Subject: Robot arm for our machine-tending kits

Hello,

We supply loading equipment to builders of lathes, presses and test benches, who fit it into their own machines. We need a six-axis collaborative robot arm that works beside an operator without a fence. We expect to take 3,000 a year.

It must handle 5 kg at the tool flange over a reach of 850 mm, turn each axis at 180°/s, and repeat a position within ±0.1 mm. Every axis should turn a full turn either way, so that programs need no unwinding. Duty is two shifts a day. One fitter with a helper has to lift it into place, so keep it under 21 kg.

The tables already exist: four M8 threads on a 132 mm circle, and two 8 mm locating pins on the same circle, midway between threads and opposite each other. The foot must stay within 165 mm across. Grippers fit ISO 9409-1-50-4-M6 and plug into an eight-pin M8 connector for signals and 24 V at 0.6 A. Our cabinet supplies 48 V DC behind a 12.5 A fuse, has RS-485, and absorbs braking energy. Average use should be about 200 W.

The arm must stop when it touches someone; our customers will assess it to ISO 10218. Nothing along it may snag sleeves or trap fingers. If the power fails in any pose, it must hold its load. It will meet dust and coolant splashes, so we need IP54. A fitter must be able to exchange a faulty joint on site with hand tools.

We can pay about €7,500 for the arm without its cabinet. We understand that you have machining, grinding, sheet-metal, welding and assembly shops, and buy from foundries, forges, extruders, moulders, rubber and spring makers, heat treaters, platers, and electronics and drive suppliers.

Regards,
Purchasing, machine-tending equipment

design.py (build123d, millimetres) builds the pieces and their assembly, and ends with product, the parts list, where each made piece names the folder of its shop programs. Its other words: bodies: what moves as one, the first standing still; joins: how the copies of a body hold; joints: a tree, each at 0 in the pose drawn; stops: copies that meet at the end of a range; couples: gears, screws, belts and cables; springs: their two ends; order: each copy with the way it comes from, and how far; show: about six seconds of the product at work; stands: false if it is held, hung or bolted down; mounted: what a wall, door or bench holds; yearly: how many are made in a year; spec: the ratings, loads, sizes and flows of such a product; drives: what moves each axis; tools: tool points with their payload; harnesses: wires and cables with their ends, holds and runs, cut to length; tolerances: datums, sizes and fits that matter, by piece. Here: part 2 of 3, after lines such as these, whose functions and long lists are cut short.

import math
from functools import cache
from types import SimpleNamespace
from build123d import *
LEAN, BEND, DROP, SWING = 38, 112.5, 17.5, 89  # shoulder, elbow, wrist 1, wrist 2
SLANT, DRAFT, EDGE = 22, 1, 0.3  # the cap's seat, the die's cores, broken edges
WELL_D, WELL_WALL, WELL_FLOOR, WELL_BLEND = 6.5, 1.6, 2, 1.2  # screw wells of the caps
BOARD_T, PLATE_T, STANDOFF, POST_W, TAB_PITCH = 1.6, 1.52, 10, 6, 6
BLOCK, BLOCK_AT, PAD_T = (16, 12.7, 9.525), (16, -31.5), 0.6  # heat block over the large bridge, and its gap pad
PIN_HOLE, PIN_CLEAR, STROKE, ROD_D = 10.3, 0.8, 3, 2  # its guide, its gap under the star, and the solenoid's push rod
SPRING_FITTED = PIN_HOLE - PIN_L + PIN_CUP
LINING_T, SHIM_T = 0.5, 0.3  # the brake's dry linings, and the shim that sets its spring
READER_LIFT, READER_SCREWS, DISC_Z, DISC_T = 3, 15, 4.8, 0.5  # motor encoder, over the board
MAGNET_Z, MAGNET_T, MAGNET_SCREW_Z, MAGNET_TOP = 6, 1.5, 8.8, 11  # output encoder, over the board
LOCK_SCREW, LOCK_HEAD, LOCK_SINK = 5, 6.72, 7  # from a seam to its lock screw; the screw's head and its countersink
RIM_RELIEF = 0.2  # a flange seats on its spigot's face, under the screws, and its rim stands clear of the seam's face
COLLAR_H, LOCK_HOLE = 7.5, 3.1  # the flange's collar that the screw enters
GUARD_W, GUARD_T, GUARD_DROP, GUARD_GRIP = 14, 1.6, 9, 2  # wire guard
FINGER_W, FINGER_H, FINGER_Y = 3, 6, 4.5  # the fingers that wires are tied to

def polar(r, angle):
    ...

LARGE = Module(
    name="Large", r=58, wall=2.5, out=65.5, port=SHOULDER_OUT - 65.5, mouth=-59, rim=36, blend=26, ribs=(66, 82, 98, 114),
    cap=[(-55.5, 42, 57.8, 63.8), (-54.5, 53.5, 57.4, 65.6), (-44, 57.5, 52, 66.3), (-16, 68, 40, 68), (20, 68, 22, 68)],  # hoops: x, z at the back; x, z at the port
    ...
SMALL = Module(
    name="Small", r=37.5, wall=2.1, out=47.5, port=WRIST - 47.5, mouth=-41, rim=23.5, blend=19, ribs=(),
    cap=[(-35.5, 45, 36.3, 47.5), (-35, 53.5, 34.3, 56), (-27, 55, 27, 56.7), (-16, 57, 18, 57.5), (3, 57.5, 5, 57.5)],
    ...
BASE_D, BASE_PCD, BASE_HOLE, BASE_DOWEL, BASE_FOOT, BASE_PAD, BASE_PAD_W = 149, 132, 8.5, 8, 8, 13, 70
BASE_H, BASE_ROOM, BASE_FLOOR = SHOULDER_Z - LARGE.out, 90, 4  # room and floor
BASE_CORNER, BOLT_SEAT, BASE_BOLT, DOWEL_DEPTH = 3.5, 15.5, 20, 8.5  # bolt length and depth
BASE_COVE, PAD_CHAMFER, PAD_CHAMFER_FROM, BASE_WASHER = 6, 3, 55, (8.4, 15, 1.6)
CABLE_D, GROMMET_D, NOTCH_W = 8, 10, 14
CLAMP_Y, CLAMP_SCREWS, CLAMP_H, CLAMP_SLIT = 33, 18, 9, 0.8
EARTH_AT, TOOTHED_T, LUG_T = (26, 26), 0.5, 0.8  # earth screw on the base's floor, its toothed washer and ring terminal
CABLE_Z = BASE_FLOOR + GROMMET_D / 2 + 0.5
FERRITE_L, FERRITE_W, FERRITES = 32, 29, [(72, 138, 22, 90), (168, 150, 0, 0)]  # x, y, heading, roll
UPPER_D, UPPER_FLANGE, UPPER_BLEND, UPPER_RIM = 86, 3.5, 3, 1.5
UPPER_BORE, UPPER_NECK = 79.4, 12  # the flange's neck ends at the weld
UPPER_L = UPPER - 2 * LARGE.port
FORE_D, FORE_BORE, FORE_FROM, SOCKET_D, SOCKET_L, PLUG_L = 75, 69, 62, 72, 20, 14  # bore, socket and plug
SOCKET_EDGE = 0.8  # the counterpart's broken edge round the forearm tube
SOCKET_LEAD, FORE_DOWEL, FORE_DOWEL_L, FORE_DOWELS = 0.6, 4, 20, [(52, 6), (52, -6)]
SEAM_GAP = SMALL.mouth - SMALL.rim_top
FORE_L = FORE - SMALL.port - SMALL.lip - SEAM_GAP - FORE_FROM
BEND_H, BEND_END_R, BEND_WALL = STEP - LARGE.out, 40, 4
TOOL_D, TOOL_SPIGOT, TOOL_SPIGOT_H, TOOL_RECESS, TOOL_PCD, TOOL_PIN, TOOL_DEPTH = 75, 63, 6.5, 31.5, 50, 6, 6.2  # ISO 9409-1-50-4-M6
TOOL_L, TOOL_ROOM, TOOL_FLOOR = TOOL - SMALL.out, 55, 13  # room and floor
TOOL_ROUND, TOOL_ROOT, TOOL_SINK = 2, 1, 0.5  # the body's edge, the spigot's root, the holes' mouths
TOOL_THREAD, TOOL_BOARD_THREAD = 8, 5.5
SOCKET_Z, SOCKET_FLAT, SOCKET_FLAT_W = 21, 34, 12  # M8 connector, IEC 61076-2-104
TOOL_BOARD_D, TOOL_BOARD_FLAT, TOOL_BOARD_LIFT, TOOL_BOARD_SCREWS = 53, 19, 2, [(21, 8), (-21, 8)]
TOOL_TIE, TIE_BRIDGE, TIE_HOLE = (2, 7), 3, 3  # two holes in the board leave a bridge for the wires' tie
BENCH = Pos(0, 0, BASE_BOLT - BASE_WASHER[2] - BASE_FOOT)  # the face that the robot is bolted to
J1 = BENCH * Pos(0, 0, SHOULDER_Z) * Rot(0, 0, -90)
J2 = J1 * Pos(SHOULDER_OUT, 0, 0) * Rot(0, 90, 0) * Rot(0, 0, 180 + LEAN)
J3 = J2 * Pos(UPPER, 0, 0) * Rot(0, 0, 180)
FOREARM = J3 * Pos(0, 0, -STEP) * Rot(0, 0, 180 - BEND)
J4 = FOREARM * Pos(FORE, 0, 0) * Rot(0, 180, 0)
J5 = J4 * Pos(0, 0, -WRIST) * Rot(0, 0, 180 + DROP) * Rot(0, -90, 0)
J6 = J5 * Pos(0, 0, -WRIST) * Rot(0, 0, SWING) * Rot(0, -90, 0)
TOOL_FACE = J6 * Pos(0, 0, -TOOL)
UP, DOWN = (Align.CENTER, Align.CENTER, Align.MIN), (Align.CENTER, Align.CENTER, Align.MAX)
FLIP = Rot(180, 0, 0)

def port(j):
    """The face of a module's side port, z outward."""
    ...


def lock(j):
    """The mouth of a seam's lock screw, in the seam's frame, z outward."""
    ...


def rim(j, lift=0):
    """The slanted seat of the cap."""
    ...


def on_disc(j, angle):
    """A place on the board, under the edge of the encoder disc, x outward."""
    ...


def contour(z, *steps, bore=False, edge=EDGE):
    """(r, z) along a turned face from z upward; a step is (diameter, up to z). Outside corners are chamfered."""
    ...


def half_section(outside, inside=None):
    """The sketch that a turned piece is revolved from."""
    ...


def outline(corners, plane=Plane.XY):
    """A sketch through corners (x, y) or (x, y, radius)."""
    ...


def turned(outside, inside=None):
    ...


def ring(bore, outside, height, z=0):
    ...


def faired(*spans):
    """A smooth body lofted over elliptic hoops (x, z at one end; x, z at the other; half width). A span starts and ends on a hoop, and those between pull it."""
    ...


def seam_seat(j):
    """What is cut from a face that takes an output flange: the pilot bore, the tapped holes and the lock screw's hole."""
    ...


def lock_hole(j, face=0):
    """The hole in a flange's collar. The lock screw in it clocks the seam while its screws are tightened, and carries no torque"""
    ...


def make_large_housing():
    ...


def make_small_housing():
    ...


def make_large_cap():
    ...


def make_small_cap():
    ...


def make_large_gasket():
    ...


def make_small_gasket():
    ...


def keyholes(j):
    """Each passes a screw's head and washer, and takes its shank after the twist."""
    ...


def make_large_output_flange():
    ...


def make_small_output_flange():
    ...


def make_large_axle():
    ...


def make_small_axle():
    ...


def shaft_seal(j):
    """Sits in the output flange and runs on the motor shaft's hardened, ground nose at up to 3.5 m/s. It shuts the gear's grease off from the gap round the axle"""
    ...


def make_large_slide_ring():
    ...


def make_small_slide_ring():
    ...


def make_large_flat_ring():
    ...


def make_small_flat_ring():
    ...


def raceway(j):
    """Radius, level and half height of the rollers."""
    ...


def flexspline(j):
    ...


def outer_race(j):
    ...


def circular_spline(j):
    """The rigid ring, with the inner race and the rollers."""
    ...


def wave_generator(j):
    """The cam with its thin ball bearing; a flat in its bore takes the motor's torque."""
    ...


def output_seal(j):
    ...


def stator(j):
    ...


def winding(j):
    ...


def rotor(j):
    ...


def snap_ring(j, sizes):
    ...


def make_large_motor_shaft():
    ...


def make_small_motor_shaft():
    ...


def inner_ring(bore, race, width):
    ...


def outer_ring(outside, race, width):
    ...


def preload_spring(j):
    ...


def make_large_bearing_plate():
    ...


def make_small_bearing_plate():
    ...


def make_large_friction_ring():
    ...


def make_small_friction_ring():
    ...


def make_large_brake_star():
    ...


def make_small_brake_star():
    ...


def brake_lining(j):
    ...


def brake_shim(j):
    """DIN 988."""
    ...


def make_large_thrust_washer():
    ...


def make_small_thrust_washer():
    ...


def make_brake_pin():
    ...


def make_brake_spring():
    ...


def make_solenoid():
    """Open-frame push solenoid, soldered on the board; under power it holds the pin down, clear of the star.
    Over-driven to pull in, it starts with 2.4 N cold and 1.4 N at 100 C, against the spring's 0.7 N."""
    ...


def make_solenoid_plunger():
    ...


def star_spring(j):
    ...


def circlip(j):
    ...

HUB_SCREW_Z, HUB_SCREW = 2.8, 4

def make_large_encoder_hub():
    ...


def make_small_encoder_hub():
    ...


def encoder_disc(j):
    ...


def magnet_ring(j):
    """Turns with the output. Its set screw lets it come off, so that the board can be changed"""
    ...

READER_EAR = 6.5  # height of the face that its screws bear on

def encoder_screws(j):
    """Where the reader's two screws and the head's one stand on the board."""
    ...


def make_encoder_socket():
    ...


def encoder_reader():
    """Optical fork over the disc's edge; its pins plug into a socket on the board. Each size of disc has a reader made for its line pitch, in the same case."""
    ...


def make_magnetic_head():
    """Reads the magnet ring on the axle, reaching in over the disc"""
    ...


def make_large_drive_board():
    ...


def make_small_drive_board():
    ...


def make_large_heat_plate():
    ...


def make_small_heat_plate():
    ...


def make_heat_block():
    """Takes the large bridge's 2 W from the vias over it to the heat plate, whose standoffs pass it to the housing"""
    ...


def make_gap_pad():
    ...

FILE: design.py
def bush_profile(j):
    """From the heat plate's top face: spigot, bearing seat, shoulder, and the lip that rounds the wires' way out."""
    hole, seat, lip, shoulder, top = j.bush_hole / 2, j.steady_d / 2 - 0.01, j.bush_bore / 2, j.axle_top - j.plate_top, j.bush_top - j.plate_top
    return ([(hole - 0.05, -PLATE_T), (hole - 0.05, 0), (hole + 0.8, 0), (hole + 0.7, top - 0.8), (hole - 0.1, top)],
            [(seat + 0.5, -PLATE_T), (seat + 0.5, -0.5), (seat, 0), (seat, shoulder), (seat - 1, shoulder), (seat - 1, shoulder + 0.4), (lip, shoulder + 0.4), (lip, top - 0.9), (lip + 0.3, top - 0.3), (lip + 0.9, top)])


def wire_bush(j):
    """Carries the axle's bearing; the heat plate is screwed down where that bearing centres it. The wires are tied to its finger."""
    with BuildPart() as piece:
        revolve(half_section(*bush_profile(j)), Axis.Z)
        with BuildSketch(Plane.XY.offset(j.bush_top - j.plate_top - 1)):
            with Locations((-j.bush_bore / 2 - 1.1, 0)):
                RectangleRounded(2, FINGER_W, 0.5)
        extrude(amount=FINGER_H, taper=DRAFT)
    return piece.part


def make_large_wire_bush():
    return wire_bush(LARGE)


def make_small_wire_bush():
    return wire_bush(SMALL)


GUARD_TOP = BOARD_T + 1.2


def make_wire_guard():
    """Grips the edge of the board's notch and hangs down between the wires and the brake star; port wires and motor leads are tied to its fingers"""
    with BuildPart() as piece:
        with BuildSketch(Plane.YZ):
            with Locations((0, (GUARD_TOP - GUARD_DROP) / 2)):
                RectangleRounded(GUARD_W, GUARD_TOP + GUARD_DROP, 0.8)
            with Locations((FINGER_Y, GUARD_TOP), (-FINGER_Y, GUARD_TOP)):
                Rectangle(FINGER_W, 2 * FINGER_H)
                with Locations((0, FINGER_H)):
                    SlotOverall(FINGER_W + 2, 1.6)
        extrude(amount=GUARD_T)
        with Locations((-GUARD_GRIP / 2, 0, BOARD_T / 2)):
            Box(GUARD_GRIP, GUARD_W - 2, 2 * GUARD_TOP - BOARD_T)
            Box(GUARD_GRIP, GUARD_W, BOARD_T + 0.2, mode=Mode.SUBTRACT)
    return piece.part


# ---------------------------------------------------------------- base plate, tubes, counterpart, tool flange
BASE_BOLTS = [polar(BASE_PCD / 2, 45 + 90 * k) for k in range(4)]
BASE_DOWELS = [(side * BASE_PCD / 2, 0) for side in (1, -1)]
BASE_CLAMP = [(side * CLAMP_SCREWS / 2, CLAMP_Y) for side in (1, -1)]
BASE_SEAM = Pos(0, 0, BASE_H) * Rot(0, 0, 90)
BASE_PROFILE = ([(BASE_D / 2 - 0.5, 0), (BASE_D / 2, 0.5), (BASE_D / 2, BASE_FOOT - 0.5), (BASE_D / 2 - 3, BASE_PAD), (LARGE.r, BASE_PAD, BASE_COVE), (LARGE.r, BASE_H - EDGE), (LARGE.r - EDGE, BASE_H)],
                contour(BASE_FLOOR, (BASE_ROOM, BASE_H - LARGE.spigot), bore=True, edge=0))


def pad_chamfer():
    """What is cut from a pad's end: a bevel that runs out round in the cove."""
    size = 2 * PAD_CHAMFER
    with BuildPart() as cutter:
        extrude(outline([(0, 0), (size, size), (-size, size)], Plane.YZ), amount=BASE_D / 4)
        Cone(0, size, size, 180, rotation=(0, 0, 90), align=(Align.CENTER, Align.MIN, Align.MIN))
    return cutter.part


def make_base_plate():
    outside, room = BASE_PROFILE
    with BuildPart() as piece:
        revolve(half_section(outside), Axis.Z)
        revolve(half_section(room), Axis.Z, mode=Mode.SUBTRACT)
        with BuildSketch(Plane.XY.offset(BASE_FOOT)) as lands:  # milled down for the bolts; two pads stay for the dowels
            Circle(BASE_D)
            Rectangle(3 * BASE_D, BASE_PAD_W, mode=Mode.SUBTRACT)
            Circle(LARGE.r + 2, mode=Mode.SUBTRACT)
            fillet(lands.vertices().sort_by_distance((0, 0, 0))[:4], BASE_CORNER)
        extrude(amount=BASE_H, mode=Mode.SUBTRACT)
        with Locations(*[Rot(0, 0, turn) * Pos(PAD_CHAMFER_FROM, side * BASE_PAD_W / 2, BASE_PAD - PAD_CHAMFER) for turn in (0, 180) for side in (1, -1)]):
            add(pad_chamfer(), mode=Mode.SUBTRACT)
        with Locations(BASE_SEAM):
            add(seam_seat(LARGE), mode=Mode.SUBTRACT)
        with Locations(*BASE_BOLTS):
            Hole(BASE_HOLE / 2)
        with Locations(*[(*p, BASE_FOOT) for p in BASE_BOLTS]):
            Cylinder(BOLT_SEAT / 2, BASE_H, align=UP, mode=Mode.SUBTRACT)
        with Locations(*BASE_DOWELS):
            Cylinder(BASE_DOWEL / 2, DOWEL_DEPTH, align=UP, mode=Mode.SUBTRACT)
        with Locations(*BASE_CLAMP):
            Hole(1.5)
        with Locations(EARTH_AT):
            Hole(2)
        with BuildSketch():  # the cable's notch and hole
            with Locations((0, LARGE.r + 2 + 15)):
                RectangleRounded(NOTCH_W, 30, BASE_CORNER)
        extrude(amount=BASE_PAD, mode=Mode.SUBTRACT)
        with Locations((0, LARGE.r, CABLE_Z)):
            Cylinder(GROMMET_D / 2, 30, rotation=(90, 0, 0), mode=Mode.SUBTRACT)
    return piece.part


def make_grommet():
    length, r = LARGE.r + 2 - BASE_ROOM / 2, GROMMET_D / 2 + 0.2  # its wall is squeezed by a sixth
    return turned([(r - 0.5, -length), (r, 1 - length), (r, 0.5), (GROMMET_D / 2 + 0.8, 1.5), (GROMMET_D / 2 + 0.8, 3), (CABLE_D / 2 + 0.6, 5)], [(CABLE_D / 2, -length), (CABLE_D / 2, 5)])


def make_cable_clamp():
    """Slit block that a screw draws shut on the arm cable, inside the base"""
    with BuildPart() as piece:
        Box(CLAMP_SCREWS + 7, 7, CLAMP_H, align=UP)
        Box(CABLE_D + 3, 7, CABLE_Z - BASE_FLOOR + CABLE_D / 2 + 1.5, align=UP)
        with Locations((0, 0, CABLE_Z - BASE_FLOOR)):
            Cylinder(CABLE_D / 2, 8, rotation=(90, 0, 0), mode=Mode.SUBTRACT)
            Box(CLAMP_SCREWS, 8, CLAMP_SLIT, align=(Align.MIN, Align.CENTER, Align.CENTER), mode=Mode.SUBTRACT)
        with GridLocations(CLAMP_SCREWS, 1, 2, 1):
            Hole(1.7)
    return piece.part


def make_ferrite():
    """Two shells, latched round the cable."""
    with BuildPart() as piece:
        with BuildSketch():
            RectangleRounded(FERRITE_L, FERRITE_W, 5)
        extrude(amount=FERRITE_W / 2, both=True)
        fillet(piece.faces().filter_by(Axis.Z).edges(), 1.5)
        with BuildSketch():  # the shells' seam
            Rectangle(2 * FERRITE_L, 2 * FERRITE_W)
            RectangleRounded(FERRITE_L - 0.6, FERRITE_W - 0.6, 4.7, mode=Mode.SUBTRACT)
        extrude(amount=0.15, both=True, mode=Mode.SUBTRACT)
        Cylinder(CABLE_D / 2 + 2, FERRITE_L + 3, rotation=(0, 90, 0))  # collars
        Cylinder(CABLE_D / 2, 2 * FERRITE_L, rotation=(0, 90, 0), mode=Mode.SUBTRACT)
        with Locations((0, -FERRITE_W / 2, 3)), GridLocations(7, 1, 4, 1):  # latch windows
            Box(1, 2, 3.5, mode=Mode.SUBTRACT)
        with Locations(*[Pos(x * (FERRITE_L / 2 - 4), y * (FERRITE_W / 2 - 4), z * FERRITE_W / 2) * Rot(0, 0, -45 * x * y) for x in (1, -1) for y in (1, -1) for z in (1, -1)]):  # corner slots
            Box(5, 1.4, 6, mode=Mode.SUBTRACT)
    return piece.part


UPPER_PROFILE = [contour(UPPER_NECK, (d, UPPER_L - UPPER_NECK), edge=0) for d in (UPPER_D, UPPER_BORE)]
TUBE_FLANGE_PROFILE = (contour(-COLLAR_H, (LARGE.collar_d, -LARGE.spigot), (LARGE.spigot_d, RIM_RELIEF), (2 * LARGE.r, UPPER_FLANGE), edge=0.5)[:-2]
                       + [(LARGE.r, UPPER_FLANGE, UPPER_RIM), (UPPER_D / 2, UPPER_FLANGE, UPPER_BLEND), (UPPER_D / 2, UPPER_NECK)],
                       contour(-COLLAR_H, (LARGE.ring_d, -LARGE.spigot), (UPPER_BORE, UPPER_NECK), bore=True)[:-2] + [(UPPER_BORE / 2, UPPER_NECK)])


def make_upper_tube():
    return turned(*UPPER_PROFILE)


def make_tube_flange():
    """Its neck is TIG butt welded to the tube through the whole wall, on an expanding backing mandrel, and the bead is dressed flush. The weld sees 5.3 MPa under full load
    and 8 at the drive's peak, and bears a range of 16 without end. Seats, spigots and holes are cut after welding, so that shoulder and elbow are parallel."""
    with BuildPart() as piece:
        revolve(half_section(*TUBE_FLANGE_PROFILE), Axis.Z)
        with Locations(*LARGE.seam):
            Hole(2.2)
        add(lock_hole(LARGE), mode=Mode.SUBTRACT)
    return piece.part


def bend_hoops(wall=0):
    big, small = LARGE.r - wall, BEND_END_R - wall
    return [(-big, BEND_H, big, BEND_H, big), (-big, 2 + wall / 2, big, 46 - wall / 2, big), (wall / 2 - 4, -small, 57 - wall, small, 46 - wall), (FORE_FROM, -small, FORE_FROM, small, small)]


BEND_FLANGE, BEND_THROAT = 14, 92  # the ring that takes the seam's screws
SOCKET_BACK = FORE_FROM - SOCKET_L - 3  # the inner face of the forearm's socket
BEND_SEAM = Pos(0, 0, BEND_H) * Rot(0, 0, 180)


@cache
def bend_room():
    with BuildPart() as room:
        add(faired(bend_hoops(BEND_WALL)))
        split(bisect_by=Plane.XY.offset(BEND_H - BEND_FLANGE), keep=Keep.BOTTOM)
        split(bisect_by=Plane.YZ.offset(SOCKET_BACK), keep=Keep.BOTTOM)
        fillet(room.faces().filter_by(GeomType.PLANE).edges(), 2)
        with Locations((0, 0, BEND_H - BEND_FLANGE - 2)):
            Cylinder(BEND_THROAT / 2, BEND_FLANGE + 4, align=UP)
        with Locations(Plane.YZ.offset(FORE_FROM - SOCKET_L - 6)):
            Cylinder(FORE_BORE / 2 - 1, SOCKET_L + 8, align=UP)
    return room.part


def make_elbow_counterpart():
    with BuildPart() as piece:
        add(faired(bend_hoops()))
        revolve(outline([(FORE_FROM, BEND_END_R - SOCKET_EDGE), (FORE_FROM, BEND_END_R + 2), (FORE_FROM - SOCKET_EDGE - 2, BEND_END_R + 2)], Plane.XZ), Axis.X, mode=Mode.SUBTRACT)
        add(bend_room(), mode=Mode.SUBTRACT)
        with Locations(BEND_SEAM):
            add(seam_seat(LARGE), mode=Mode.SUBTRACT)
        with Locations(Plane.YZ.offset(FORE_FROM)):
            Cylinder(SOCKET_D / 2, SOCKET_L + 0.5, align=DOWN, mode=Mode.SUBTRACT)
            Cone(SOCKET_D / 2, SOCKET_D / 2 + SOCKET_LEAD, SOCKET_LEAD, align=DOWN, mode=Mode.SUBTRACT)
        with Locations(*FORE_DOWELS):  # two dowels clock the bonded tube and keep it in; under the elbow's flange
            Cylinder(FORE_DOWEL / 2, BEND_H, align=UP, mode=Mode.SUBTRACT)
    return piece.part


FORE_PROFILE = contour(-SOCKET_L, (SOCKET_D - 0.1, 0), (FORE_D, FORE_L)), contour(-SOCKET_L, (FORE_BORE, FORE_L - PLUG_L - 1), (FORE_BORE + 1, FORE_L), bore=True)


def make_forearm_tube():
    with BuildPart() as piece:
        revolve(half_section(*FORE_PROFILE), Axis.Z)
        with Locations((-FORE_D / 2, 0, FORE_L - LOCK_SCREW)):
            Cylinder(1.5, 10, rotation=(0, 90, 0), mode=Mode.SUBTRACT)
        with Locations(*[(-SOCKET_D / 2, y, x - FORE_FROM) for x, y in FORE_DOWELS]):
            Cylinder(FORE_DOWEL / 2, 10, rotation=(0, 90, 0), mode=Mode.SUBTRACT)
    return piece.part


NECK_TOP = SMALL.lip + SEAM_GAP
END_PROFILE = (contour(-COLLAR_H, (SMALL.collar_d, -SMALL.spigot), (SMALL.spigot_d, RIM_RELIEF), (FORE_D, SMALL.lip), (SMALL.ring_d + 4, NECK_TOP), (FORE_BORE + 0.9, NECK_TOP + PLUG_L)),
               contour(-COLLAR_H, (SMALL.ring_d - 4, NECK_TOP + 2.5), (FORE_BORE - 6, NECK_TOP + PLUG_L), bore=True))


def make_forearm_end():
    """Keyhole flange for wrist 1, with a plug that is bonded into the tube."""
    with BuildPart() as piece:
        revolve(half_section(*END_PROFILE), Axis.Z)
        extrude(Pos(0, 0, SMALL.lip) * keyholes(SMALL), amount=-SMALL.lip - SMALL.spigot, mode=Mode.SUBTRACT)
        with Locations((FORE_BORE / 2, 0, NECK_TOP + LOCK_SCREW)):
            Cylinder(1.5, 10, rotation=(0, 90, 0), mode=Mode.SUBTRACT)
        add(lock_hole(SMALL), mode=Mode.SUBTRACT)
    return piece.part


TOOL_SEAM = Pos(0, 0, TOOL_L) * Rot(0, 0, 90)
TOOL_BOLTS = [polar(TOOL_PCD / 2, 45 + 90 * k) for k in range(4)]
TOOL_OUTSIDE = [*contour(0, (TOOL_SPIGOT - 0.02, TOOL_SPIGOT_H), edge=1)[:2], (TOOL_SPIGOT / 2 - 0.01, TOOL_SPIGOT_H, TOOL_ROOT), (TOOL_D / 2, TOOL_SPIGOT_H, TOOL_ROUND),
                *contour(TOOL_SPIGOT_H, (TOOL_D, TOOL_L))[2:]]
TOOL_CENTRING = [(TOOL_RECESS / 2 + 0.5, 0), (TOOL_RECESS / 2, 0.5), (TOOL_RECESS / 2, TOOL_DEPTH)]


def make_tool_flange():
    with BuildPart() as piece:
        revolve(half_section(TOOL_OUTSIDE), Axis.Z)
        revolve(half_section(TOOL_CENTRING), Axis.Z, mode=Mode.SUBTRACT)
        with Locations((0, 0, TOOL_FLOOR)):
            Cylinder(TOOL_ROOM / 2, TOOL_L, align=UP, mode=Mode.SUBTRACT)
            with Locations(*TOOL_BOARD_SCREWS):
                Cylinder(1.25, TOOL_BOARD_THREAD, align=DOWN, mode=Mode.SUBTRACT)
        with Locations(TOOL_SEAM):
            add(seam_seat(SMALL), mode=Mode.SUBTRACT)
        with Locations(*TOOL_BOLTS):
            Cylinder(3, TOOL_THREAD, align=UP, mode=Mode.SUBTRACT)
        with Locations((0, TOOL_PCD / 2)):
            Cylinder(TOOL_PIN / 2, TOOL_DEPTH, align=UP, mode=Mode.SUBTRACT)
        with Locations(*TOOL_BOLTS, (0, TOOL_PCD / 2)):
            Cone(TOOL_PIN / 2 + TOOL_SINK, TOOL_PIN / 2, TOOL_SINK, align=UP, mode=Mode.SUBTRACT)
        with Locations((0, SOCKET_FLAT + 5, SOCKET_Z)):
            Box(TOOL_D, 10, SOCKET_FLAT_W, mode=Mode.SUBTRACT)
            Cylinder(4, 26, rotation=(90, 0, 0), mode=Mode.SUBTRACT)
    return piece.part


def make_tool_board():
    with BuildPart() as piece:
        with BuildSketch():
            Circle(TOOL_BOARD_D / 2)
            with Locations((0, TOOL_BOARD_FLAT + 10)):
                Rectangle(TOOL_BOARD_D, 20, mode=Mode.SUBTRACT)
            with Locations(*TOOL_BOARD_SCREWS):
                Circle(1.35, mode=Mode.SUBTRACT)
            with Locations(TOOL_TIE), GridLocations(TIE_BRIDGE + TIE_HOLE, 1, 2, 1):
                Circle(TIE_HOLE / 2, mode=Mode.SUBTRACT)
        extrude(amount=BOARD_T)
    return piece.part


def make_tool_connector():
    with BuildPart() as piece:
        revolve(half_section(contour(-6, (8, 0), (10, 2), (8, 9))), Axis.Z)
        with Locations((0, 0, 3)):
            Cylinder(2.9, 6, align=UP, mode=Mode.SUBTRACT)
            Cylinder(0.3, 5, align=UP)
            with PolarLocations(1.7, 7):
                Cylinder(0.3, 5, align=UP)
    return piece.part


def make_connector_cap():
    with BuildPart() as piece:
        Cylinder(5.2, 9, align=UP)
        fillet(piece.edges().sort_by(Axis.Z)[-1], 1.8)
        Cylinder(4, 7.5, align=UP, mode=Mode.SUBTRACT)
    return piece.part


# ---------------------------------------------------------------- standard parts
def cap_screw(d, length):
    """ISO 4762."""
    head, key = {2.5: (4.5, 2), 3: (5.5, 2.5), 4: (7, 3), 8: (13, 6)}[d]
    with BuildPart() as piece:
        revolve(half_section([(0.39 * d, -length), (d / 2, 0.12 * d - length), (d / 2, 0), (head / 2, 0), (head / 2, 0.9 * d), (0.45 * head, d)]), Axis.Z)
        with BuildSketch(Plane.XY.offset(d)):
            RegularPolygon(key / 2, 6, major_radius=False)
        extrude(amount=-0.55 * d, mode=Mode.SUBTRACT)
    return piece.part


def pan_screw(length):
    """ISO 7045, M3."""
    with BuildPart() as piece:
        revolve(outline([(0, -length), (1.5, -length), (1.5, 0), (2.8, 0), (2.8, 2.4, 1.3), (0, 2.4)], Plane.XZ), Axis.Z)
        with BuildSketch(Plane.XY.offset(2.4)):
            Rectangle(2.8, 0.7)
            Rectangle(0.7, 2.8)
        extrude(amount=-1.4, mode=Mode.SUBTRACT)
    return piece.part


def lock_screw(j):
    """ISO 10642, M3."""
    with BuildPart() as piece:
        revolve(half_section([(1.2, -j.lock_screw), (1.5, 0.3 - j.lock_screw), (1.5, 1.5 - LOCK_HEAD / 2), (LOCK_HEAD / 2, 0)]), Axis.Z)
        with BuildSketch():
            RegularPolygon(1, 6, major_radius=False)
        extrude(amount=-1.3, mode=Mode.SUBTRACT)
    return piece.part


def make_forearm_dowel():
    """ISO 2338."""
    return turned(contour(0, (FORE_DOWEL, FORE_DOWEL_L), edge=0.4))


def set_screw(d, length):
    """ISO 4026."""
    with BuildPart() as piece:
        revolve(half_section([(0.39 * d, -length), (d / 2, 0.12 * d - length), (d / 2, 0)]), Axis.Z)
        with BuildSketch():
            RegularPolygon(d / 4, 6, major_radius=False)
        extrude(amount=-d / 2, mode=Mode.SUBTRACT)
    return piece.part


def seam_screw(j):
    """Hexagon head with a captive washer."""
    flats, head = {3: (5.5, 2), 4: (7, 2.8)}[j.m]
    with BuildPart() as piece:
        Cylinder(j.m / 2, j.seam_screw - j.washer[1], align=DOWN)
        Cylinder(j.washer[0] / 2, j.washer[1], align=UP)
        with BuildSketch(Plane.XY.offset(j.washer[1])):
            RegularPolygon(flats / 2, 6, major_radius=False)
        extrude(amount=head)
    return piece.part


STUD, STUD_HOLE = 6, 7


def standoff_hole(length):
    return min(STUD_HOLE, length - 2.5)


def standoff(length):
    """M3, male and female, 5 across flats."""
    with BuildPart() as piece:
        with BuildSketch():
            RegularPolygon(2.5, 6, major_radius=False)
        extrude(amount=length)
        Cylinder(1.5, STUD, align=DOWN)
        with Locations((0, 0, length)):
            Cylinder(1.5, standoff_hole(length), align=DOWN, mode=Mode.SUBTRACT)
    return piece.part


# ---------------------------------------------------------------- where the copies stand
BIG, WRISTS = (J1, J2, J3), (J4, J5, J6)
MODULES = [(LARGE, f) for f in BIG] + [(SMALL, f) for f in WRISTS]
TUBE_SEAMS, FORE_SEAM = (J2 * port(LARGE), J3 * port(LARGE)), J4 * port(SMALL)
BIG_SEAMS = (BENCH * BASE_SEAM, J1 * port(LARGE), FOREARM * BEND_SEAM)
WRIST_SEAMS = (J5 * port(SMALL), J6 * port(SMALL), TOOL_FACE * TOOL_SEAM, FORE_SEAM)
BIG_OUTPUTS, WRIST_OUTPUTS = [s * Pos(0, 0, LARGE.out) for s in BIG_SEAMS], [s * Pos(0, 0, SMALL.out) for s in WRIST_SEAMS[:3]]
OUTPUTS = BIG_OUTPUTS + WRIST_OUTPUTS
BIG_SHAFTS, WRIST_SHAFTS = [f * Rot(0, 0, LARGE.key_angle) for f in BIG], [f * Rot(0, 0, SMALL.key_angle) for f in WRISTS]
TOOL_BOARD = TOOL_FACE * Pos(0, 0, TOOL_FLOOR + TOOL_BOARD_LIFT)
TOOL_SOCKET = TOOL_FACE * Pos(0, SOCKET_FLAT, SOCKET_Z) * Rot(-90, 0, 0)
FERRITE_PLACES = [BENCH * Pos(x, y, FERRITE_W / 2) * Rot(0, 0, angle) * Rot(roll, 0, 0) for x, y, angle, roll in FERRITES]

if __name__ == "__main__":
    L, S, magnet_screw, sunk = LARGE, SMALL, set_screw(2, 2.5), Pos(0, 0, (LOCK_HEAD - LOCK_SINK) / 2)

    def at(places, piece, *spots):
        """The piece in each of these frames, at each of these spots."""
        return [place * spot * piece for place in places for spot in spots or [Pos()]]

    def in_modules(spots, piece):
        return [frame * spot * piece for j, frame in MODULES for spot in spots(j)]

    assembly = Compound(children=[
        BENCH * make_base_plate(),  # Base plate-1
        *at([BENCH], ring(*BASE_WASHER), *[Pos(*p, BASE_FOOT) for p in BASE_BOLTS]),  # Base washer
        *at([BENCH], cap_screw(8, BASE_BOLT), *[Pos(*p, BASE_FOOT + BASE_WASHER[2]) for p in BASE_BOLTS]),  # Base bolt
        BENCH * Pos(0, L.r + 2, CABLE_Z) * Rot(-90, 0, 0) * make_grommet(),  # Cable grommet-1
        BENCH * Pos(0, CLAMP_Y, BASE_FLOOR) * make_cable_clamp(),  # Cable clamp-1
        *at([BENCH], cap_screw(3, 12), *[Pos(*p, BASE_FLOOR + CLAMP_H) for p in BASE_CLAMP]),  # Clamp screw
        BENCH * Pos(*EARTH_AT, BASE_FLOOR) * ring(4.3, 8, TOOTHED_T),  # Earth washer-1
        BENCH * Pos(*EARTH_AT, BASE_FLOOR + TOOTHED_T + LUG_T) * cap_screw(4, 5),  # Earth screw-1
        *at(FERRITE_PLACES, make_ferrite()),  # Ferrite
        TUBE_SEAMS[0] * make_upper_tube(),  # Upper tube-1
        *at(TUBE_SEAMS, make_tube_flange()),  # Tube flange
        *at(TUBE_SEAMS, cap_screw(4, 12), *[Pos(*p, UPPER_FLANGE) for p in L.seam]),  # Tube screw
        FOREARM * make_elbow_counterpart(),  # Elbow counterpart-1
        FOREARM * Pos(FORE_FROM, 0, 0) * Rot(0, 90, 0) * make_forearm_tube(),  # Forearm tube-1
        *at([FOREARM], make_forearm_dowel(), *[Pos(*p, BEND_H - L.spigot - FORE_DOWEL_L - 1) for p in FORE_DOWELS]),  # Forearm dowel
        FORE_SEAM * make_forearm_end(),  # Forearm end-1
        *at(BIG, make_large_housing()),  # Large housing
        *at(BIG, make_large_cap()),  # Large cap
        *at(BIG, pan_screw(L.cap_screw), *[Pos(x, y, z + WELL_FLOOR) for x, y, z in L.wells]),  # Large cap screw
        *at(BIG, make_large_gasket(), rim(L).location),  # Large gasket
        *at(BIG_OUTPUTS, make_large_output_flange()),  # Large output flange
        *at(BIG_OUTPUTS, make_large_axle()),  # Large axle
        *at(BIG_OUTPUTS, shaft_seal(L)),  # Large shaft seal
        *at(BIG_OUTPUTS, cap_screw(L.m, L.ring_screw), *[Pos(*p, -L.out - L.spigot) * FLIP for p in L.ring_holes]),  # Large flange screw
        *at(BIG_SEAMS, seam_screw(L), *[Pos(*p, L.lip) for p in L.seam]),  # Large seam screw
        *at(BIG_SEAMS + TUBE_SEAMS, lock_screw(L), lock(L) * sunk),  # Large lock screw
        *at(BIG_SEAMS, make_large_slide_ring(), Pos(0, 0, L.lip)),  # Large slide ring
        *at(BIG_SEAMS, make_large_flat_ring(), Pos(0, 0, L.lip)),  # Large flat ring
        *at(BIG, flexspline(L)),  # Large flexspline
        *at(BIG, outer_race(L)),  # Large crossed roller race
        *at(BIG_OUTPUTS, circular_spline(L)),  # Large circular spline
        *at(BIG_SHAFTS, wave_generator(L)),  # Large wave generator
        *at(BIG, output_seal(L)),  # Large output seal
        *at(BIG, cap_screw(L.m, L.gear_screw), *[Pos(*p, L.gear_z + L.ring_h) * FLIP for p in L.gear_holes]),  # Large gear screw
        *at(BIG, make_large_bearing_plate()),  # Large bearing plate
        *at(BIG, stator(L)),  # Large stator
        *at(BIG, winding(L)),  # Large winding
        *at(BIG, rotor(L)),  # Large rotor
        *at(BIG_SHAFTS, make_large_motor_shaft()),  # Large motor shaft
        *at(BIG, inner_ring(L.shaft_d, L.race_d, L.bearing_w), Pos(0, 0, L.lower_bearing), Pos(0, 0, L.ceiling)),  # Large bearing inner ring
        *at(BIG, outer_ring(L.bearing_d, L.race_d, L.bearing_w), Pos(0, 0, L.lower_bearing), Pos(0, 0, L.ceiling)),  # Large bearing outer ring
        *at(BIG, snap_ring(L, L.shaft_ring)),  # Large shaft snap ring
        *at(BIG, snap_ring(L, L.plate_ring)),  # Large bore snap ring
        *at(BIG, preload_spring(L)),  # Large preload spring
        *at(BIG, make_large_friction_ring()),  # Large friction ring
        *at(BIG, make_large_brake_star(), Pos(0, 0, L.star_z)),  # Large brake star
        *at(BIG, brake_lining(L), Pos(0, 0, L.star_z - LINING_T), Pos(0, 0, L.star_top)),  # Large brake lining
        *at(BIG_SHAFTS, make_large_thrust_washer(), Pos(0, 0, L.thrust_z)),  # Large thrust washer
        *at(BIG, brake_shim(L)),  # Large brake shim
        *at(BIG, star_spring(L)),  # Large star spring
        *at(BIG_SHAFTS, circlip(L)),  # Large circlip
        *at(BIG, make_large_drive_board(), Pos(0, 0, L.board_z)),  # Large drive board
        *at(BIG_SHAFTS, make_large_encoder_hub(), Pos(0, 0, L.board_top)),  # Large encoder hub
        *at(BIG, encoder_disc(L)),  # Large encoder disc
        *at(BIG, encoder_reader(), on_disc(L, L.reader_angle)),  # Large encoder reader
        *at(BIG_OUTPUTS, magnet_ring(L)),  # Large magnet ring
        *at(BIG, make_large_heat_plate(), Pos(0, 0, L.plate_z)),  # Large heat plate
        *at(BIG, make_heat_block(), Pos(*BLOCK_AT, L.plate_z - BLOCK[2] / 2)),  # Heat block
        *at(BIG, make_gap_pad(), Pos(*BLOCK_AT, L.board_top)),  # Gap pad
        *at(BIG, make_large_wire_bush(), Pos(0, 0, L.plate_top)),  # Large wire bush
        *at(BIG_OUTPUTS, inner_ring(L.axle_seat, L.steady_race, L.steady_w), Pos(0, 0, L.steady_z)),  # Large axle bearing inner ring

        *at(BIG, outer_ring(L.steady_d, L.steady_race, L.steady_w), Pos(0, 0, L.steady_z)),  # Large axle bearing outer ring
        *at(WRISTS, make_small_housing()),  # Small housing
        *at(WRISTS, make_small_cap()),  # Small cap
        *at(WRISTS, pan_screw(S.cap_screw), *[Pos(x, y, z + WELL_FLOOR) for x, y, z in S.wells]),  # Small cap screw
        *at(WRISTS, make_small_gasket(), rim(S).location),  # Small gasket
        *at(WRIST_OUTPUTS, make_small_output_flange()),  # Small output flange
        *at(WRIST_OUTPUTS, make_small_axle()),  # Small axle
        *at(WRIST_OUTPUTS, shaft_seal(S)),  # Small shaft seal
        *at(WRIST_OUTPUTS, cap_screw(S.m, S.ring_screw), *[Pos(*p, -S.out - S.spigot) * FLIP for p in S.ring_holes]),  # Small flange screw
        *at(WRIST_SEAMS, seam_screw(S), *[Pos(*p, S.lip) for p in S.seam]),  # Small seam screw
        *at(WRIST_SEAMS, lock_screw(S), lock(S) * sunk),  # Small lock screw
        *at(WRIST_SEAMS, make_small_slide_ring(), Pos(0, 0, S.lip)),  # Small slide ring
        *at(WRIST_SEAMS, make_small_flat_ring(), Pos(0, 0, S.lip)),  # Small flat ring
        *at(WRISTS, flexspline(S)),  # Small flexspline
        *at(WRISTS, outer_race(S)),  # Small crossed roller race
        *at(WRIST_OUTPUTS, circular_spline(S)),  # Small circular spline
        *at(WRIST_SHAFTS, wave_generator(S)),  # Small wave generator
        *at(WRISTS, output_seal(S)),  # Small output seal
        *at(WRISTS, cap_screw(S.m, S.gear_screw), *[Pos(*p, S.gear_z + S.ring_h) * FLIP for p in S.gear_holes]),  # Small gear screw
        *at(WRISTS, make_small_bearing_plate()),  # Small bearing plate
        *at(WRISTS, stator(S)),  # Small stator
        *at(WRISTS, winding(S)),  # Small winding
        *at(WRISTS, rotor(S)),  # Small rotor
        *at(WRIST_SHAFTS, make_small_motor_shaft()),  # Small motor shaft
        *at(WRISTS, inner_ring(S.shaft_d, S.race_d, S.bearing_w), Pos(0, 0, S.lower_bearing), Pos(0, 0, S.ceiling)),  # Small bearing inner ring
        *at(WRISTS, outer_ring(S.bearing_d, S.race_d, S.bearing_w), Pos(0, 0, S.lower_bearing), Pos(0, 0, S.ceiling)),  # Small bearing outer ring
        *at(WRISTS, snap_ring(S, S.shaft_ring)),  # Small shaft snap ring
        *at(WRISTS, snap_ring(S, S.plate_ring)),  # Small bore snap ring
        *at(WRISTS, preload_spring(S)),  # Small preload spring
        *at(WRISTS, make_small_friction_ring()),  # Small friction ring
        *at(WRISTS, make_small_brake_star(), Pos(0, 0, S.star_z)),  # Small brake star
        *at(WRISTS, brake_lining(S), Pos(0, 0, S.star_z - LINING_T), Pos(0, 0, S.star_top)),  # Small brake lining
        *at(WRIST_SHAFTS, make_small_thrust_washer(), Pos(0, 0, S.thrust_z)),  # Small thrust washer
        *at(WRISTS, brake_shim(S)),  # Small brake shim
        *at(WRISTS, star_spring(S)),  # Small star spring
        *at(WRIST_SHAFTS, circlip(S)),  # Small circlip
        *at(WRISTS, make_small_drive_board(), Pos(0, 0, S.board_z)),  # Small drive board
        *at(WRIST_SHAFTS, make_small_encoder_hub(), Pos(0, 0, S.board_top)),  # Small encoder hub
        *at(WRISTS, encoder_disc(S)),  # Small encoder disc
        *at(WRISTS, encoder_reader(), on_disc(S, S.reader_angle)),  # Small encoder reader
        *at(WRIST_OUTPUTS, magnet_ring(S)),  # Small magnet ring
        *at(WRISTS, make_small_heat_plate(), Pos(0, 0, S.plate_z)),  # Small heat plate
        *at(WRISTS, make_small_wire_bush(), Pos(0, 0, S.plate_top)),  # Small wire bush
        *at(WRIST_OUTPUTS, inner_ring(S.axle_seat, S.steady_race, S.steady_w), Pos(0, 0, S.steady_z)),  # Small axle bearing inner ring
        *at(WRISTS, outer_ring(S.steady_d, S.steady_race, S.steady_w), Pos(0, 0, S.steady_z)),  # Small axle bearing outer ring
        *in_modules(lambda j: [Pos(*j.pin_at, j.pin_top)], make_brake_pin()),  # Brake pin
        *in_modules(lambda j: [Pos(*j.pin_at, j.pin_seat)], make_brake_spring()),  # Brake spring
        *in_modules(lambda j: [Pos(*j.pin_at, j.board_top) * Rot(0, 0, j.pin_angle)], make_solenoid()),  # Brake solenoid
        *in_modules(lambda j: [Pos(*j.pin_at, j.board_top)], make_solenoid_plunger()),  # Solenoid plunger
        *in_modules(lambda j: [Rot(0, 0, j.key_angle) * Pos(j.key + HUB_SCREW, 0, j.board_top + HUB_SCREW_Z) * Rot(0, 90, 0)], set_screw(2, HUB_SCREW)),  # Hub screw
        *in_modules(encoder_screws, ring(2.5, 5, READER_LIFT)),  # Reader spacer
        *in_modules(lambda j: [spot * Pos(0, 0, READER_EAR) for spot in encoder_screws(j)], cap_screw(2.5, 6)),  # Reader screw
        *in_modules(lambda j: [on_disc(j, j.head_angle)], make_magnetic_head()),  # Output encoder head
        *in_modules(lambda j: [on_disc(j, j.reader_angle), on_disc(j, j.head_angle)], make_encoder_socket()),  # Encoder socket
        *in_modules(lambda j: [Pos(j.notch[0], 0, j.board_z)], make_wire_guard()),  # Wire guard
        *in_modules(lambda j: [Pos(*p, j.board_top) for p in j.posts], standoff(STANDOFF)),  # Board standoff
        *at(BIG, standoff(L.extension), *[Pos(*p, L.plate_top) for p in L.tall_posts]),  # Large cap standoff
        *at(WRISTS, standoff(S.extension), *[Pos(*p, S.plate_top) for p in S.tall_posts]),  # Small cap standoff
        *[frame * Pos(j.axle_journal / 2 + 2.5, 0, j.board_top + MAGNET_SCREW_Z) * Rot(0, 90, 0) * magnet_screw for (j, _), frame in zip(MODULES, OUTPUTS)],  # Magnet screw
        FORE_SEAM * Pos(FORE_D / 2, 0, NECK_TOP + LOCK_SCREW) * Rot(0, 90, 0) * set_screw(3, 6),  # Alignment screw-1
        TOOL_FACE * make_tool_flange(),  # Tool flange-1
        TOOL_BOARD * make_tool_board(),  # Tool board-1
        *at([TOOL_BOARD * Pos(*p, -TOOL_BOARD_LIFT) for p in TOOL_BOARD_SCREWS], ring(2.7, 5, TOOL_BOARD_LIFT)),  # Tool board spacer
        *at([TOOL_BOARD * Pos(*p, BOARD_T) for p in TOOL_BOARD_SCREWS], cap_screw(2.5, 8)),  # Tool board screw
        TOOL_SOCKET * make_tool_connector(),  # Tool connector-1
        TOOL_SOCKET * Pos(0, 0, 2) * make_connector_cap(),  # Connector cap-1
    ])

# ---------------------------------------------------------------- what moves, what holds, and in which order
AXES = ["base", "shoulder", "elbow", "wrist 1", "wrist 2", "wrist 3"]
LINKS = ["foot", "base link", "upper arm", "forearm", "wrist 1 link", "wrist 2 link", "tool"]
POSE = [0, LEAN, -BEND, DROP, SWING, 0]
OUTPUT_FIRST = (0, 1)  # base and shoulder stand on their outputs, and their housings turn


def point(frame, *p):
    return [round(v, 3) for v in (frame * Pos(*p)).position]


def way(frame, *v):
    return [round(c, 6) for c in (frame * Pos(*v)).position - frame.position]


def several(piece, k, count):
    return [f"{piece}-{k * count + n + 1}" for n in range(count)]


def own(i, piece, count=0):
    """Module i's copy, or copies, of a piece that comes in two sizes."""
    names = several(f"{MODULES[i][0].name} {piece}", i % 3, count or 1)
    return names if count else names[0]


def on_posts(i, piece):
    before = sum(len(j.posts) for j, _ in MODULES[:i])
    return [f"{piece}-{before + n + 1}" for n in range(len(MODULES[i][0].posts))]


def put(copies, direction, travel):
    return {"put": [copies] if isinstance(copies, str) else copies, "from": direction, "travel": travel}


def bayonet(group, j, seam, side):
    """Over the screw heads, then twisted home; side is 1 for the keyhole flange, -1 for the screws' side."""
    return {**put(group, way(seam, 0, 0, side), 25), "turn": {"at": point(seam, 0, 0, 0), "axis": way(seam, 0, 0, 1), "angle": -side * j.twist}}


def tube_screws(end):
    return [{"put": [screw], "path": [way(TUBE_SEAMS[end], 0, 0, 15), way(TUBE_SEAMS[end], *p, 0)]} for screw, p in zip(several("Tube screw", end, 10), LARGE.seam)]


def locked(j, k, seam):
    return put(f"{j.name} lock screw-{k}", way(seam, -1, 0, 0), j.lock_screw + 2)


def closed(j, k, seam):
    """The lock screw, the slide ring, which is opened at its cut, and the rubber ring, which is stretched over the flange."""
    return [locked(j, k, seam), *({"put": [f"{j.name} {piece}-{k}"], "in_place": "opened"} for piece in ("slide ring", "flat ring"))]


bodies = {link: [] for link in LINKS}
bodies["upper arm"] += ["Upper tube-1", *several("Tube flange", 0, 2), *several("Tube screw", 0, 20), "Large lock screw-4", "Large lock screw-5"]
bodies["forearm"] += ["Elbow counterpart-1", "Forearm tube-1", *several("Forearm dowel", 0, 2), "Forearm end-1", "Alignment screw-1", *several("Small seam screw", 3, 8), "Small lock screw-4", "Small slide ring-4", "Small flat ring-4"]
bodies["tool"] += ["Tool flange-1", "Tool board-1", *several("Tool board spacer", 0, 2), *several("Tool board screw", 0, 2), "Tool connector-1", "Connector cap-1"]
joins = [["Forearm tube-1", "Elbow counterpart-1", "glue"], ["Forearm end-1", "Forearm tube-1", "glue"], ["Cable grommet-1", "Base plate-1", "press"],
         *[[flange, "Upper tube-1", "weld"] for flange in several("Tube flange", 0, 2)], *[[dowel, "Elbow counterpart-1", "press"] for dowel in several("Forearm dowel", 0, 2)]]
axes, inner_joints, couples, drives, springs, stops, module_steps, closing = [], [], [], [], [], [], [], []
for i, (axis, (j, frame)) in enumerate(zip(AXES, MODULES)):
    my, one = (lambda piece, count=0: own(i, piece, count)), (lambda piece: f"{piece}-{i + 1}")
    case, output = (LINKS[i + 1], LINKS[i]) if i in OUTPUT_FIRST else (LINKS[i], LINKS[i + 1])
    motor, brake, star, up, down = f"{axis} rotor", f"{axis} brake", f"{axis} star", way(frame, 0, 0, 1), way(frame, 0, 0, -1)
    inner, outer, steady = my("bearing inner ring", 2), my("bearing outer ring", 2), [my("axle bearing inner ring"), my("axle bearing outer ring")]
    spacers, screws, sockets = several("Reader spacer", i, 3), several("Reader screw", i, 3), several("Encoder socket", i, 2)
    extensions, linings, cooled = my("cap standoff", len(j.tall_posts)), my("brake lining", 2), j is LARGE
    bodies[case] += [*map(my, ("housing", "cap", "gasket", "flexspline", "crossed roller race", "output seal", "bearing plate", "bore snap ring", "stator", "winding", "preload spring", "drive board", "encoder reader", "heat plate", "wire bush")),
                     *map(one, ("Brake spring", "Brake solenoid", "Output encoder head", "Wire guard") + ("Heat block", "Gap pad") * cooled),
                     *my("gear screw", j.gear_n), *outer, steady[1], *spacers, *screws, *sockets, *on_posts(i, "Board standoff"), *extensions, *my("cap screw", len(j.wells))]
    bodies[output] += [*map(my, ("output flange", "axle", "shaft seal", "circular spline", "magnet ring", "slide ring", "flat ring", "lock screw")), steady[0], one("Magnet screw"),
                       *my("flange screw", j.ring_n), *my("seam screw", len(j.seam))]
    bodies[motor] = [*map(my, ("motor shaft", "rotor", "wave generator", "shaft snap ring", "friction ring", "thrust washer", "brake shim", "star spring", "circlip", "encoder hub", "encoder disc")), *inner, *linings, one("Hub screw")]
    bodies[star] = [my("brake star")]
    bodies[brake] = [one("Brake pin"), one("Solenoid plunger")]
    joins += [[my(piece), my(on), how] for how, pairs in (
        ("glue", [("stator", "housing"), ("rotor", "motor shaft"), ("wave generator", "motor shaft"), ("encoder disc", "encoder hub"), ("wire bush", "heat plate"), ("gasket", "cap")]),
        ("press", [("axle", "output flange"), ("shaft seal", "output flange"), ("output seal", "crossed roller race"), ("bearing plate", "housing"), ("friction ring", "motor shaft"), ("axle bearing inner ring", "axle"), ("axle bearing outer ring", "wire bush")]),
        ("snap", [("circlip", "motor shaft"), ("shaft snap ring", "motor shaft"), ("bore snap ring", "bearing plate")])) for piece, on in pairs]
    joins += [[ring_, my("motor shaft"), "press"] for ring_ in inner] + [[part, my("drive board"), "solder"] for part in (*spacers, *sockets, one("Brake solenoid"))]
    joins += [[linings[0], my("friction ring"), "glue"], [linings[1], my("thrust washer"), "glue"]]
    joins += [[one("Wire guard"), my("drive board"), "glue"]] + [[one("Heat block"), my("heat plate"), "glue"], [one("Gap pad"), my("drive board"), "glue"]] * cooled
    axes.append({"name": axis, "type": "hinge", "on": LINKS[i], "moves": LINKS[i + 1], "at": point(frame, 0, 0, raceway(j)[1]), "axis": up, "range": [-360 - POSE[i], 360 - POSE[i]]})
    # The brake stands released, as it does under power; the solenoid holds it there only while it is fed.
    inner_joints += [{"name": motor, "type": "hinge", "on": case, "moves": motor, "at": point(frame, 0, 0, 0), "axis": up},
                     {"name": star, "type": "hinge", "on": motor, "moves": star, "at": point(frame, 0, 0, j.star_z), "axis": up, "holds_by": [linings[1], my("brake star")]},
                     {"name": brake, "type": "slide", "on": case, "moves": brake, "at": point(frame, *j.pin_at, j.pin_seat), "axis": up, "range": [0, STROKE], "holds_by": [one("Brake solenoid"), one("Solenoid plunger")]}]
    stops += [{"joint": brake, "at": end, "between": [one("Solenoid plunger"), one("Brake solenoid")]} for end in (0, STROKE)]
    springs.append({"copy": one("Brake spring"), "from": [case, point(frame, *j.pin_at, j.pin_seat)], "to": [brake, point(frame, *j.pin_at, j.pin_seat + SPRING_FITTED)]})
    couples.append({"follows": motor, "drive": axis, "ratio": -101 if i in OUTPUT_FIRST else 101, "between": [my("wave generator"), my("flexspline" if i in OUTPUT_FIRST else "circular spline")], "unit": True})
    drives.append({"joint": axis, "by": [my("stator"), my("rotor")], "rated": 67 if j is LARGE else 7.8, "peak": 150 if j is LARGE else 28, "speed": 180, "brake": True})
    module_steps.append([
        {"group": f"{axis} fixed bearing", "steps": [{"put": [my("bearing plate")]}, put([inner[0], outer[0]], down, 15), put(my("bore snap ring"), down, 10)]},
        {"group": f"{axis} shaft", "steps": [{"put": [my("motor shaft")]}, put(my("rotor"), up, 70), put([inner[1], outer[1]], up, 35), put(f"@{axis} fixed bearing", down, 45), put(my("shaft snap ring"), down, 35)]},
        {"group": f"{axis} output", "steps": [{"put": [my("output flange")]}, put(my("shaft seal"), up, 15), put(my("axle"), up, 15)]},
        {"group": f"{axis} brake ring", "steps": [{"put": [my("friction ring")]}, put(linings[0], up, 10)]},
        {"group": f"{axis} brake washer", "steps": [{"put": [my("thrust washer")]}, put(linings[1], down, 10)]},
        {"group": f"{axis} board", "steps": [{"put": [my("drive board")]}, put(spacers + sockets + [one("Gap pad")] * cooled, up, 10), put([one("Brake solenoid"), one("Solenoid plunger")], up, 15),
                                             put(one("Wire guard"), way(frame, 1, 0, 0), 15)]},
        {"group": f"{axis} code wheel", "steps": [{"put": [my("encoder hub")]}, put(my("encoder disc"), up, 10)]},
        {"group": f"{axis} plate", "steps": [{"put": [my("heat plate")]}, put(my("wire bush"), up, 10), put(steady, down, 10), *[put(one("Heat block"), down, 10)] * cooled]},
        {"put": [my("housing")]}, put([my("stator"), my("winding")], down, 80), put(my("preload spring"), down, 90), put(f"@{axis} shaft", down, 110),
        put([*map(my, ("flexspline", "crossed roller race", "circular spline", "wave generator"))], down, 40), put(my("output seal"), down, 20), put(my("gear screw", j.gear_n), down, 50),
        put(one("Brake spring"), up, 50), put(one("Brake pin"), up, 50),
        *[put(part, up, 45) for part in (f"@{axis} brake ring", my("brake star"), f"@{axis} brake washer", *map(my, ("brake shim", "star spring", "circlip")))],
        put(f"@{axis} output", down, 120), put(my("flange screw", j.ring_n), down, 20),
        put(f"@{axis} board", up, 40), put(on_posts(i, "Board standoff"), up, 40),
        put([f"@{axis} code wheel", my("encoder reader")], up, 30), put(one("Hub screw"), way(frame, *polar(1, j.key_angle), 0), 5),
        put(my("magnet ring"), up, 30), put(one("Magnet screw"), way(OUTPUTS[i], 1, 0, 0), 4), put(one("Output encoder head"), up, 30), put(screws, up, 30),
        put(f"@{axis} plate", up, 30), put(extensions, up, 25)])
    closing += [{"group": f"{axis} cap", "steps": [{"put": [my("cap")]}, put(my("gasket"), down, 50)]}, put(f"@{axis} cap", up, 55), put(my("cap screw", len(j.wells)), up, 20)]


def module(i, screws=None):
    """The module built aside, with the next seam's screws standing ready in its port."""
    return {"group": AXES[i], "steps": module_steps[i] + [put(screws, way(MODULES[i][1], 1, 0, 0), 20)] * bool(screws)}


along_forearm, tool_up, socket_out = way(FOREARM, 1, 0, 0), way(TOOL_FACE, 0, 0, 1), way(TOOL_SOCKET, 0, 0, 1)
# Screws and set screws go in with medium threadlocker. A seam's screws stand two turns slack for the twist; once the lock screw is in, a thin spanner
# tightens them through the gap, before its rings go on; here they stand home from the start
# The joints are zeroed once the seams are tight.
order = [
    {"put": ["Base plate-1"]}, put(several("Base washer", 0, 4), [0, 0, 1], 25), put(several("Base bolt", 0, 4), [0, 0, 1], 40),
    put("Cable grommet-1", [0, 1, 0], 35), put("Cable clamp-1", [0, 0, 1], 25), put(several("Clamp screw", 0, 2), [0, 0, 1], 25),
    put("Earth washer-1", [0, 0, 1], 25), put("Earth screw-1", [0, 0, 1], 25), put(several("Ferrite", 0, 2), [0, 0, 1], 40), put(own(0, "seam screw", 10), [0, 0, 1], 20),
    module(0, own(1, "seam screw", 10)), bayonet("@base", LARGE, BIG_SEAMS[0], 1), *closed(LARGE, 1, BIG_SEAMS[0]),
    module(1), bayonet("@shoulder", LARGE, BIG_SEAMS[1], 1), *closed(LARGE, 2, BIG_SEAMS[1]),
    {"group": "upper tube", "steps": [{"put": ["Upper tube-1"]}, put("Tube flange-1", way(J2, -1, 0, 0), 10), put("Tube flange-2", way(J2, 1, 0, 0), 10)]},
    put("@upper tube", way(J2, 1, 0, 0), 20), locked(LARGE, 4, TUBE_SEAMS[0]), *tube_screws(0),
    module(2), put("@elbow", way(J2, 1, 0, 0), 20), locked(LARGE, 5, TUBE_SEAMS[1]), *tube_screws(1),
    {"group": "lower arm", "steps": [{"put": ["Elbow counterpart-1"]}, put("Forearm tube-1", along_forearm, 25), put(several("Forearm dowel", 0, 2), way(FOREARM, 0, 0, 1), 25),
                                     put("Forearm end-1", along_forearm, 25), put("Alignment screw-1", way(FOREARM, 0, 0, 1), 10), put(own(2, "seam screw", 10), way(FOREARM, 0, 0, 1), 20)]},
    bayonet("@lower arm", LARGE, BIG_SEAMS[2], -1), *closed(LARGE, 3, BIG_SEAMS[2]),
    module(3, several("Small seam screw", 3, 8)), bayonet("@wrist 1", SMALL, FORE_SEAM, -1), *closed(SMALL, 4, FORE_SEAM),
    module(4, own(3, "seam screw", 8)), bayonet("@wrist 2", SMALL, WRIST_SEAMS[0], -1), *closed(SMALL, 1, WRIST_SEAMS[0]),
    module(5, own(4, "seam screw", 8)), bayonet("@wrist 3", SMALL, WRIST_SEAMS[1], -1), *closed(SMALL, 2, WRIST_SEAMS[1]),
    {"group": "tool mount", "steps": [{"put": ["Tool flange-1"]}, put(several("Tool board spacer", 0, 2), tool_up, 30), put("Tool board-1", tool_up, 30), put(several("Tool board screw", 0, 2), tool_up, 30),
                                      put("Tool connector-1", socket_out, 15), put("Connector cap-1", socket_out, 15), put(own(5, "seam screw", 8), tool_up, 20)]},
    bayonet("@tool mount", SMALL, WRIST_SEAMS[2], -1), *closed(SMALL, 3, WRIST_SEAMS[2]),
    *closing,
]

# ---------------------------------------------------------------- wiring
# 48 V, 4.2 A in usual work and 12.5 A at most, comes from the control box through the arm cable, and runs from board to board beside the RS-485 bus.
# The box fuses it for the wires as far as the elbow (1.5 mm2, but 1 mm2 in the shoulder's short twisted run), and burns the braking energy; no mains reaches the arm. The thin wires beyond
# start at the elbow board's outlet J9, behind an 8 A fuse in a holder. They and their 10 A plugs bear the wrists' and the tool's 3.7 A rated and 7.8 A peak; the tool board has a 1 A fuse.
# The cable's screen is spliced to its earth core, which ends in a ring terminal in the base. The minus is earthed in the box alone: the boards' screw holes are
# isolated from it, so no working current returns through bearings, gears or the earth core, and 1 megohm on each board drains its housing's static charge.
# The stop button on the pendant makes the box halt the arm and then cut the 48 V: the solenoids let go and the springs raise the brake pins.
# Two step-down converters on each drive board make 10 V (gate drivers, 0.1 A) and 3.3 V (logic and encoders, 0.15 A). Its three half bridges feed the motor through J5;
# Q8 switches the brake solenoid (J6, 0.32 A for 0.1 s to pull in, then pulsed down to 1 W); the motor encoder (J7) and the output encoder (J8) plug into its sockets.
# The tool board makes 3.3 V and, switched by its microcontroller, 0, 12 or 24 V at 0.6 A, and serves the tool connector: two protected outputs, two digital and two analogue inputs.
PHASES = {"U": "blue", "V": "green", "W": "yellow"}
FEEDS = [("1.5 mm2", 12.5), ("1 mm2", 12.5), ("1.5 mm2", 12.5), ("0.5 mm2", 3.7), ("0.5 mm2", 2.6), ("0.5 mm2", 1.5), ("0.5 mm2", 0.4)]  # into each board: size, amps without end
AXLE, PORT, FUSED = ("J1", "J3"), ("J2", "J4"), ("J9", "J3")  # power and bus plugs of the set in the axle, in the side port, and in the elbow's axle
# A set's end, in its module's frame: where it is tied and forks, its way there, the points that lead it on, and each tail's length and points
FORKS = {
    (LARGE, AXLE): ((-3.8, 0, 53.8), (0, 0, 1), [(-2, 0, 42), (0, 0, -68)], [(50, [(5, -2, 61), (27, -6, 61)]), (58, [(3, 4, 60), (26, 18, 56)])]),
    (LARGE, FUSED): ((-4.7, 0, 53.8), (0, 0, 1), [(-3, 0, 42), (0, 0, -68)], [(56, [(3, 1, 61), (27, 12, 57)]), (58, [(2, 5, 60), (26, 20, 55)])]),
    (LARGE, PORT): ((47.8, FINGER_Y, 38.5), (0, 0, 1), [(49, 4, 19), (60, 1, 1)], [(42, [(49, 5, 54), (42, 6, 62)]), (36, [(48, 8, 49), (45, 16, 52)])]),
    (SMALL, AXLE): ((-2.1, 0, 47.6), (0, 0, 1), [(-1, 0, 36), (0, 0, -50)], [(36, [(0, 5, 52), (6, 17, 49)]), (37, [(0, -5, 52), (6, -17, 49)])]),
    (SMALL, PORT): ((29.9, FINGER_Y, 32.5), (0, 0, 1), [(31, 4, 14), (41, 0, 1)], [(33, [(30, 5, 45), (26, 8, 51)]), (38, [(30, 3, 43), (28, -3, 50), (23, -9, 49)])]),
}
TOOL_FORK = ((*TOOL_TIE, BOARD_T + 1.3), (0, -1, 0), [(7, 16, 6), (15, 10, 9), (14, -3, 11), (3, -4, 14)], [(17, []), (19, [(6, -2, 4)])])
MOTOR_LEADS = {  # size, amps; length and points from the plug to the tie, the tie, and from there to the winding
    LARGE: ("AWG16 PTFE", 8.7, (38, [(42, -15, 58), (47, -7, 52)]), (47.9, -FINGER_Y, 38.5), (32, [(47, -4, 22), (41, -1, 19)])),
    SMALL: ("AWG24 PTFE", 1.2, (29, [(23, -1, 49), (29, -4, 46)]), (29.9, -FINGER_Y, 32.5), (31, [(29.5, -4, 17), (23, -1, 14)])),
}
TOOL_LEADS = [(-8, -1, 6), (-5, 10, 6), (0, 19, 6)]
CABLE_STRIP, CABLE_LED, CABLE_END = CLAMP_Y - 12, [(28, 118), (6, 97), (0, 70)], (225, 142)
BASE_LOOP = [(-7, 8), (-20, -4), (-20, -20), (-5, -25), (3, -13)]  # spare length for the twist


def set_end(side, board, frame, refs, fork, tie, spades=False, **more):
    """The plugs, the tie and the tails at one end of a wire set, and the points from there on. A small axle passes the contacts, but not their housings."""
    at, along, onward, tails = fork
    ends = {f"{pair} {side}": {"board": board, "ref": ref, "fitted_in_place": refs == AXLE and not spades, **more} for pair, ref in zip(("power", "bus"), refs)}
    if spades:
        ends[f"power {side}"].update(by="spade 4.8", out=way(frame, 0, 0, 1))
    runs = [{"via": [end, length, *[point(frame, *p) for p in led], side], **cover} for end, (length, led), cover in zip(ends, tails, ({}, {"cover": "twisted"}))]
    return SimpleNamespace(ends=ends, holds={side: {"tie": tie, "at": point(frame, *at), "along": way(frame, *along)}}, runs=runs, onward=[point(frame, *p) for p in onward],
                           pins=[f"{end}.{pin}" for end in ends for pin in (1, 2)])


def module_end(side, i, refs, **more):
    j, frame = MODULES[i]
    return set_end(side, own(i, "drive board"), frame, refs, FORKS[j, refs], f"Wire guard-{i + 1}" if refs == PORT else own(i, "wire bush"), j is LARGE and refs != FUSED, **more)


def wire_set(name, after, a, length, b, feed, through=(), also=(), plus="+48V", cover=None, **more):
    """Between its two ties the fine-stranded wires lie loose beside the twisted bus pair, and take the joint's twist."""
    size, amps = FEEDS[feed]
    wires = [(plus, f"{size} PTFE flex red", amps), ("GND", f"{size} PTFE flex black", amps), ("BUS_A", "AWG26 twisted pair PTFE flex white", 0.05), ("BUS_B", "AWG26 twisted pair PTFE flex black", 0.05)]
    trunk = {"via": ["a", length, *a.onward, *through, *b.onward[::-1], "b"], **({"cover": cover} if cover else {})}
    return {"name": name, "after": after, "ends": {**a.ends, **b.ends}, "holds": {**a.holds, **b.holds}, "runs": [*a.runs, trunk, *b.runs],
            "wires": [[net, start, end, kind, load] for (net, kind, load), start, end in zip(wires, a.pins, b.pins)] + list(also), **more}


def unit_leads(name, after, board, ref, run, leads, wires, **more):
    """The leads that a bought unit comes with; their housing goes on after they are threaded."""
    return {"name": name, "after": after, "ends": {"plug": {"board": board, "ref": ref, "fitted_in_place": True}, "unit": {"by": "lead", **leads}}, "runs": [["plug", *run, "unit"]],
            "wires": [[net, f"plug.{pin}", f"unit.{pin}", kind, amps] for pin, (net, kind, amps) in enumerate(wires, 1)], **more}


on_bench = lambda *spots: [point(BENCH, *p, CABLE_Z) for p in spots]
arm_cable = SimpleNamespace(
    ends={"box": {"by": "open", "at": point(BENCH, *CABLE_END, CABLE_Z), "out": [-1, 0.3, 0]}, "a": {"by": "strip", "on": "Base plate-1", "at": point(BENCH, 0, CABLE_STRIP, CABLE_Z), "along": [0, -1, 0]},
          "earth": {"on": "Earth screw-1", "by": "ring M4", "at": point(BENCH, *EARTH_AT, BASE_FLOOR + TOOTHED_T), "out": [-0.5, -1, 0], "row": [0, 0, 1]}},
    holds={"clamp": {"by": "Cable clamp-1", "at": point(BENCH, 0, CLAMP_Y, CABLE_Z), "along": [0, 1, 0]},
           **{f"ferrite {n}": {"by": f"Ferrite-{n}", "at": point(place, 0, 0, 0), "along": way(place, 1, 0, 0)} for n, place in enumerate(FERRITE_PLACES, 1)}},
    runs=[["box", 58, "ferrite 2", 101, "ferrite 1", 145, *on_bench(*CABLE_LED), "clamp", CLAMP_Y - CABLE_STRIP, "a"], ["a", 36, "earth"]], onward=on_bench(*BASE_LOOP), pins=[f"a.{pin}" for pin in (1, 2, 3, 4)])
ARM_CORES = [["+48V", "1", "1", "red 1.5 mm2", FEEDS[0][1]], ["GND", "2", "2", "black 1.5 mm2", FEEDS[0][1]], ["BUS_A", "3", "3", "white 0.14 mm2", 0.05], ["BUS_B", "4", "4", "black 0.14 mm2", 0.05],
             ["PE", "5", "5", "green-yellow 1.5 mm2"]]
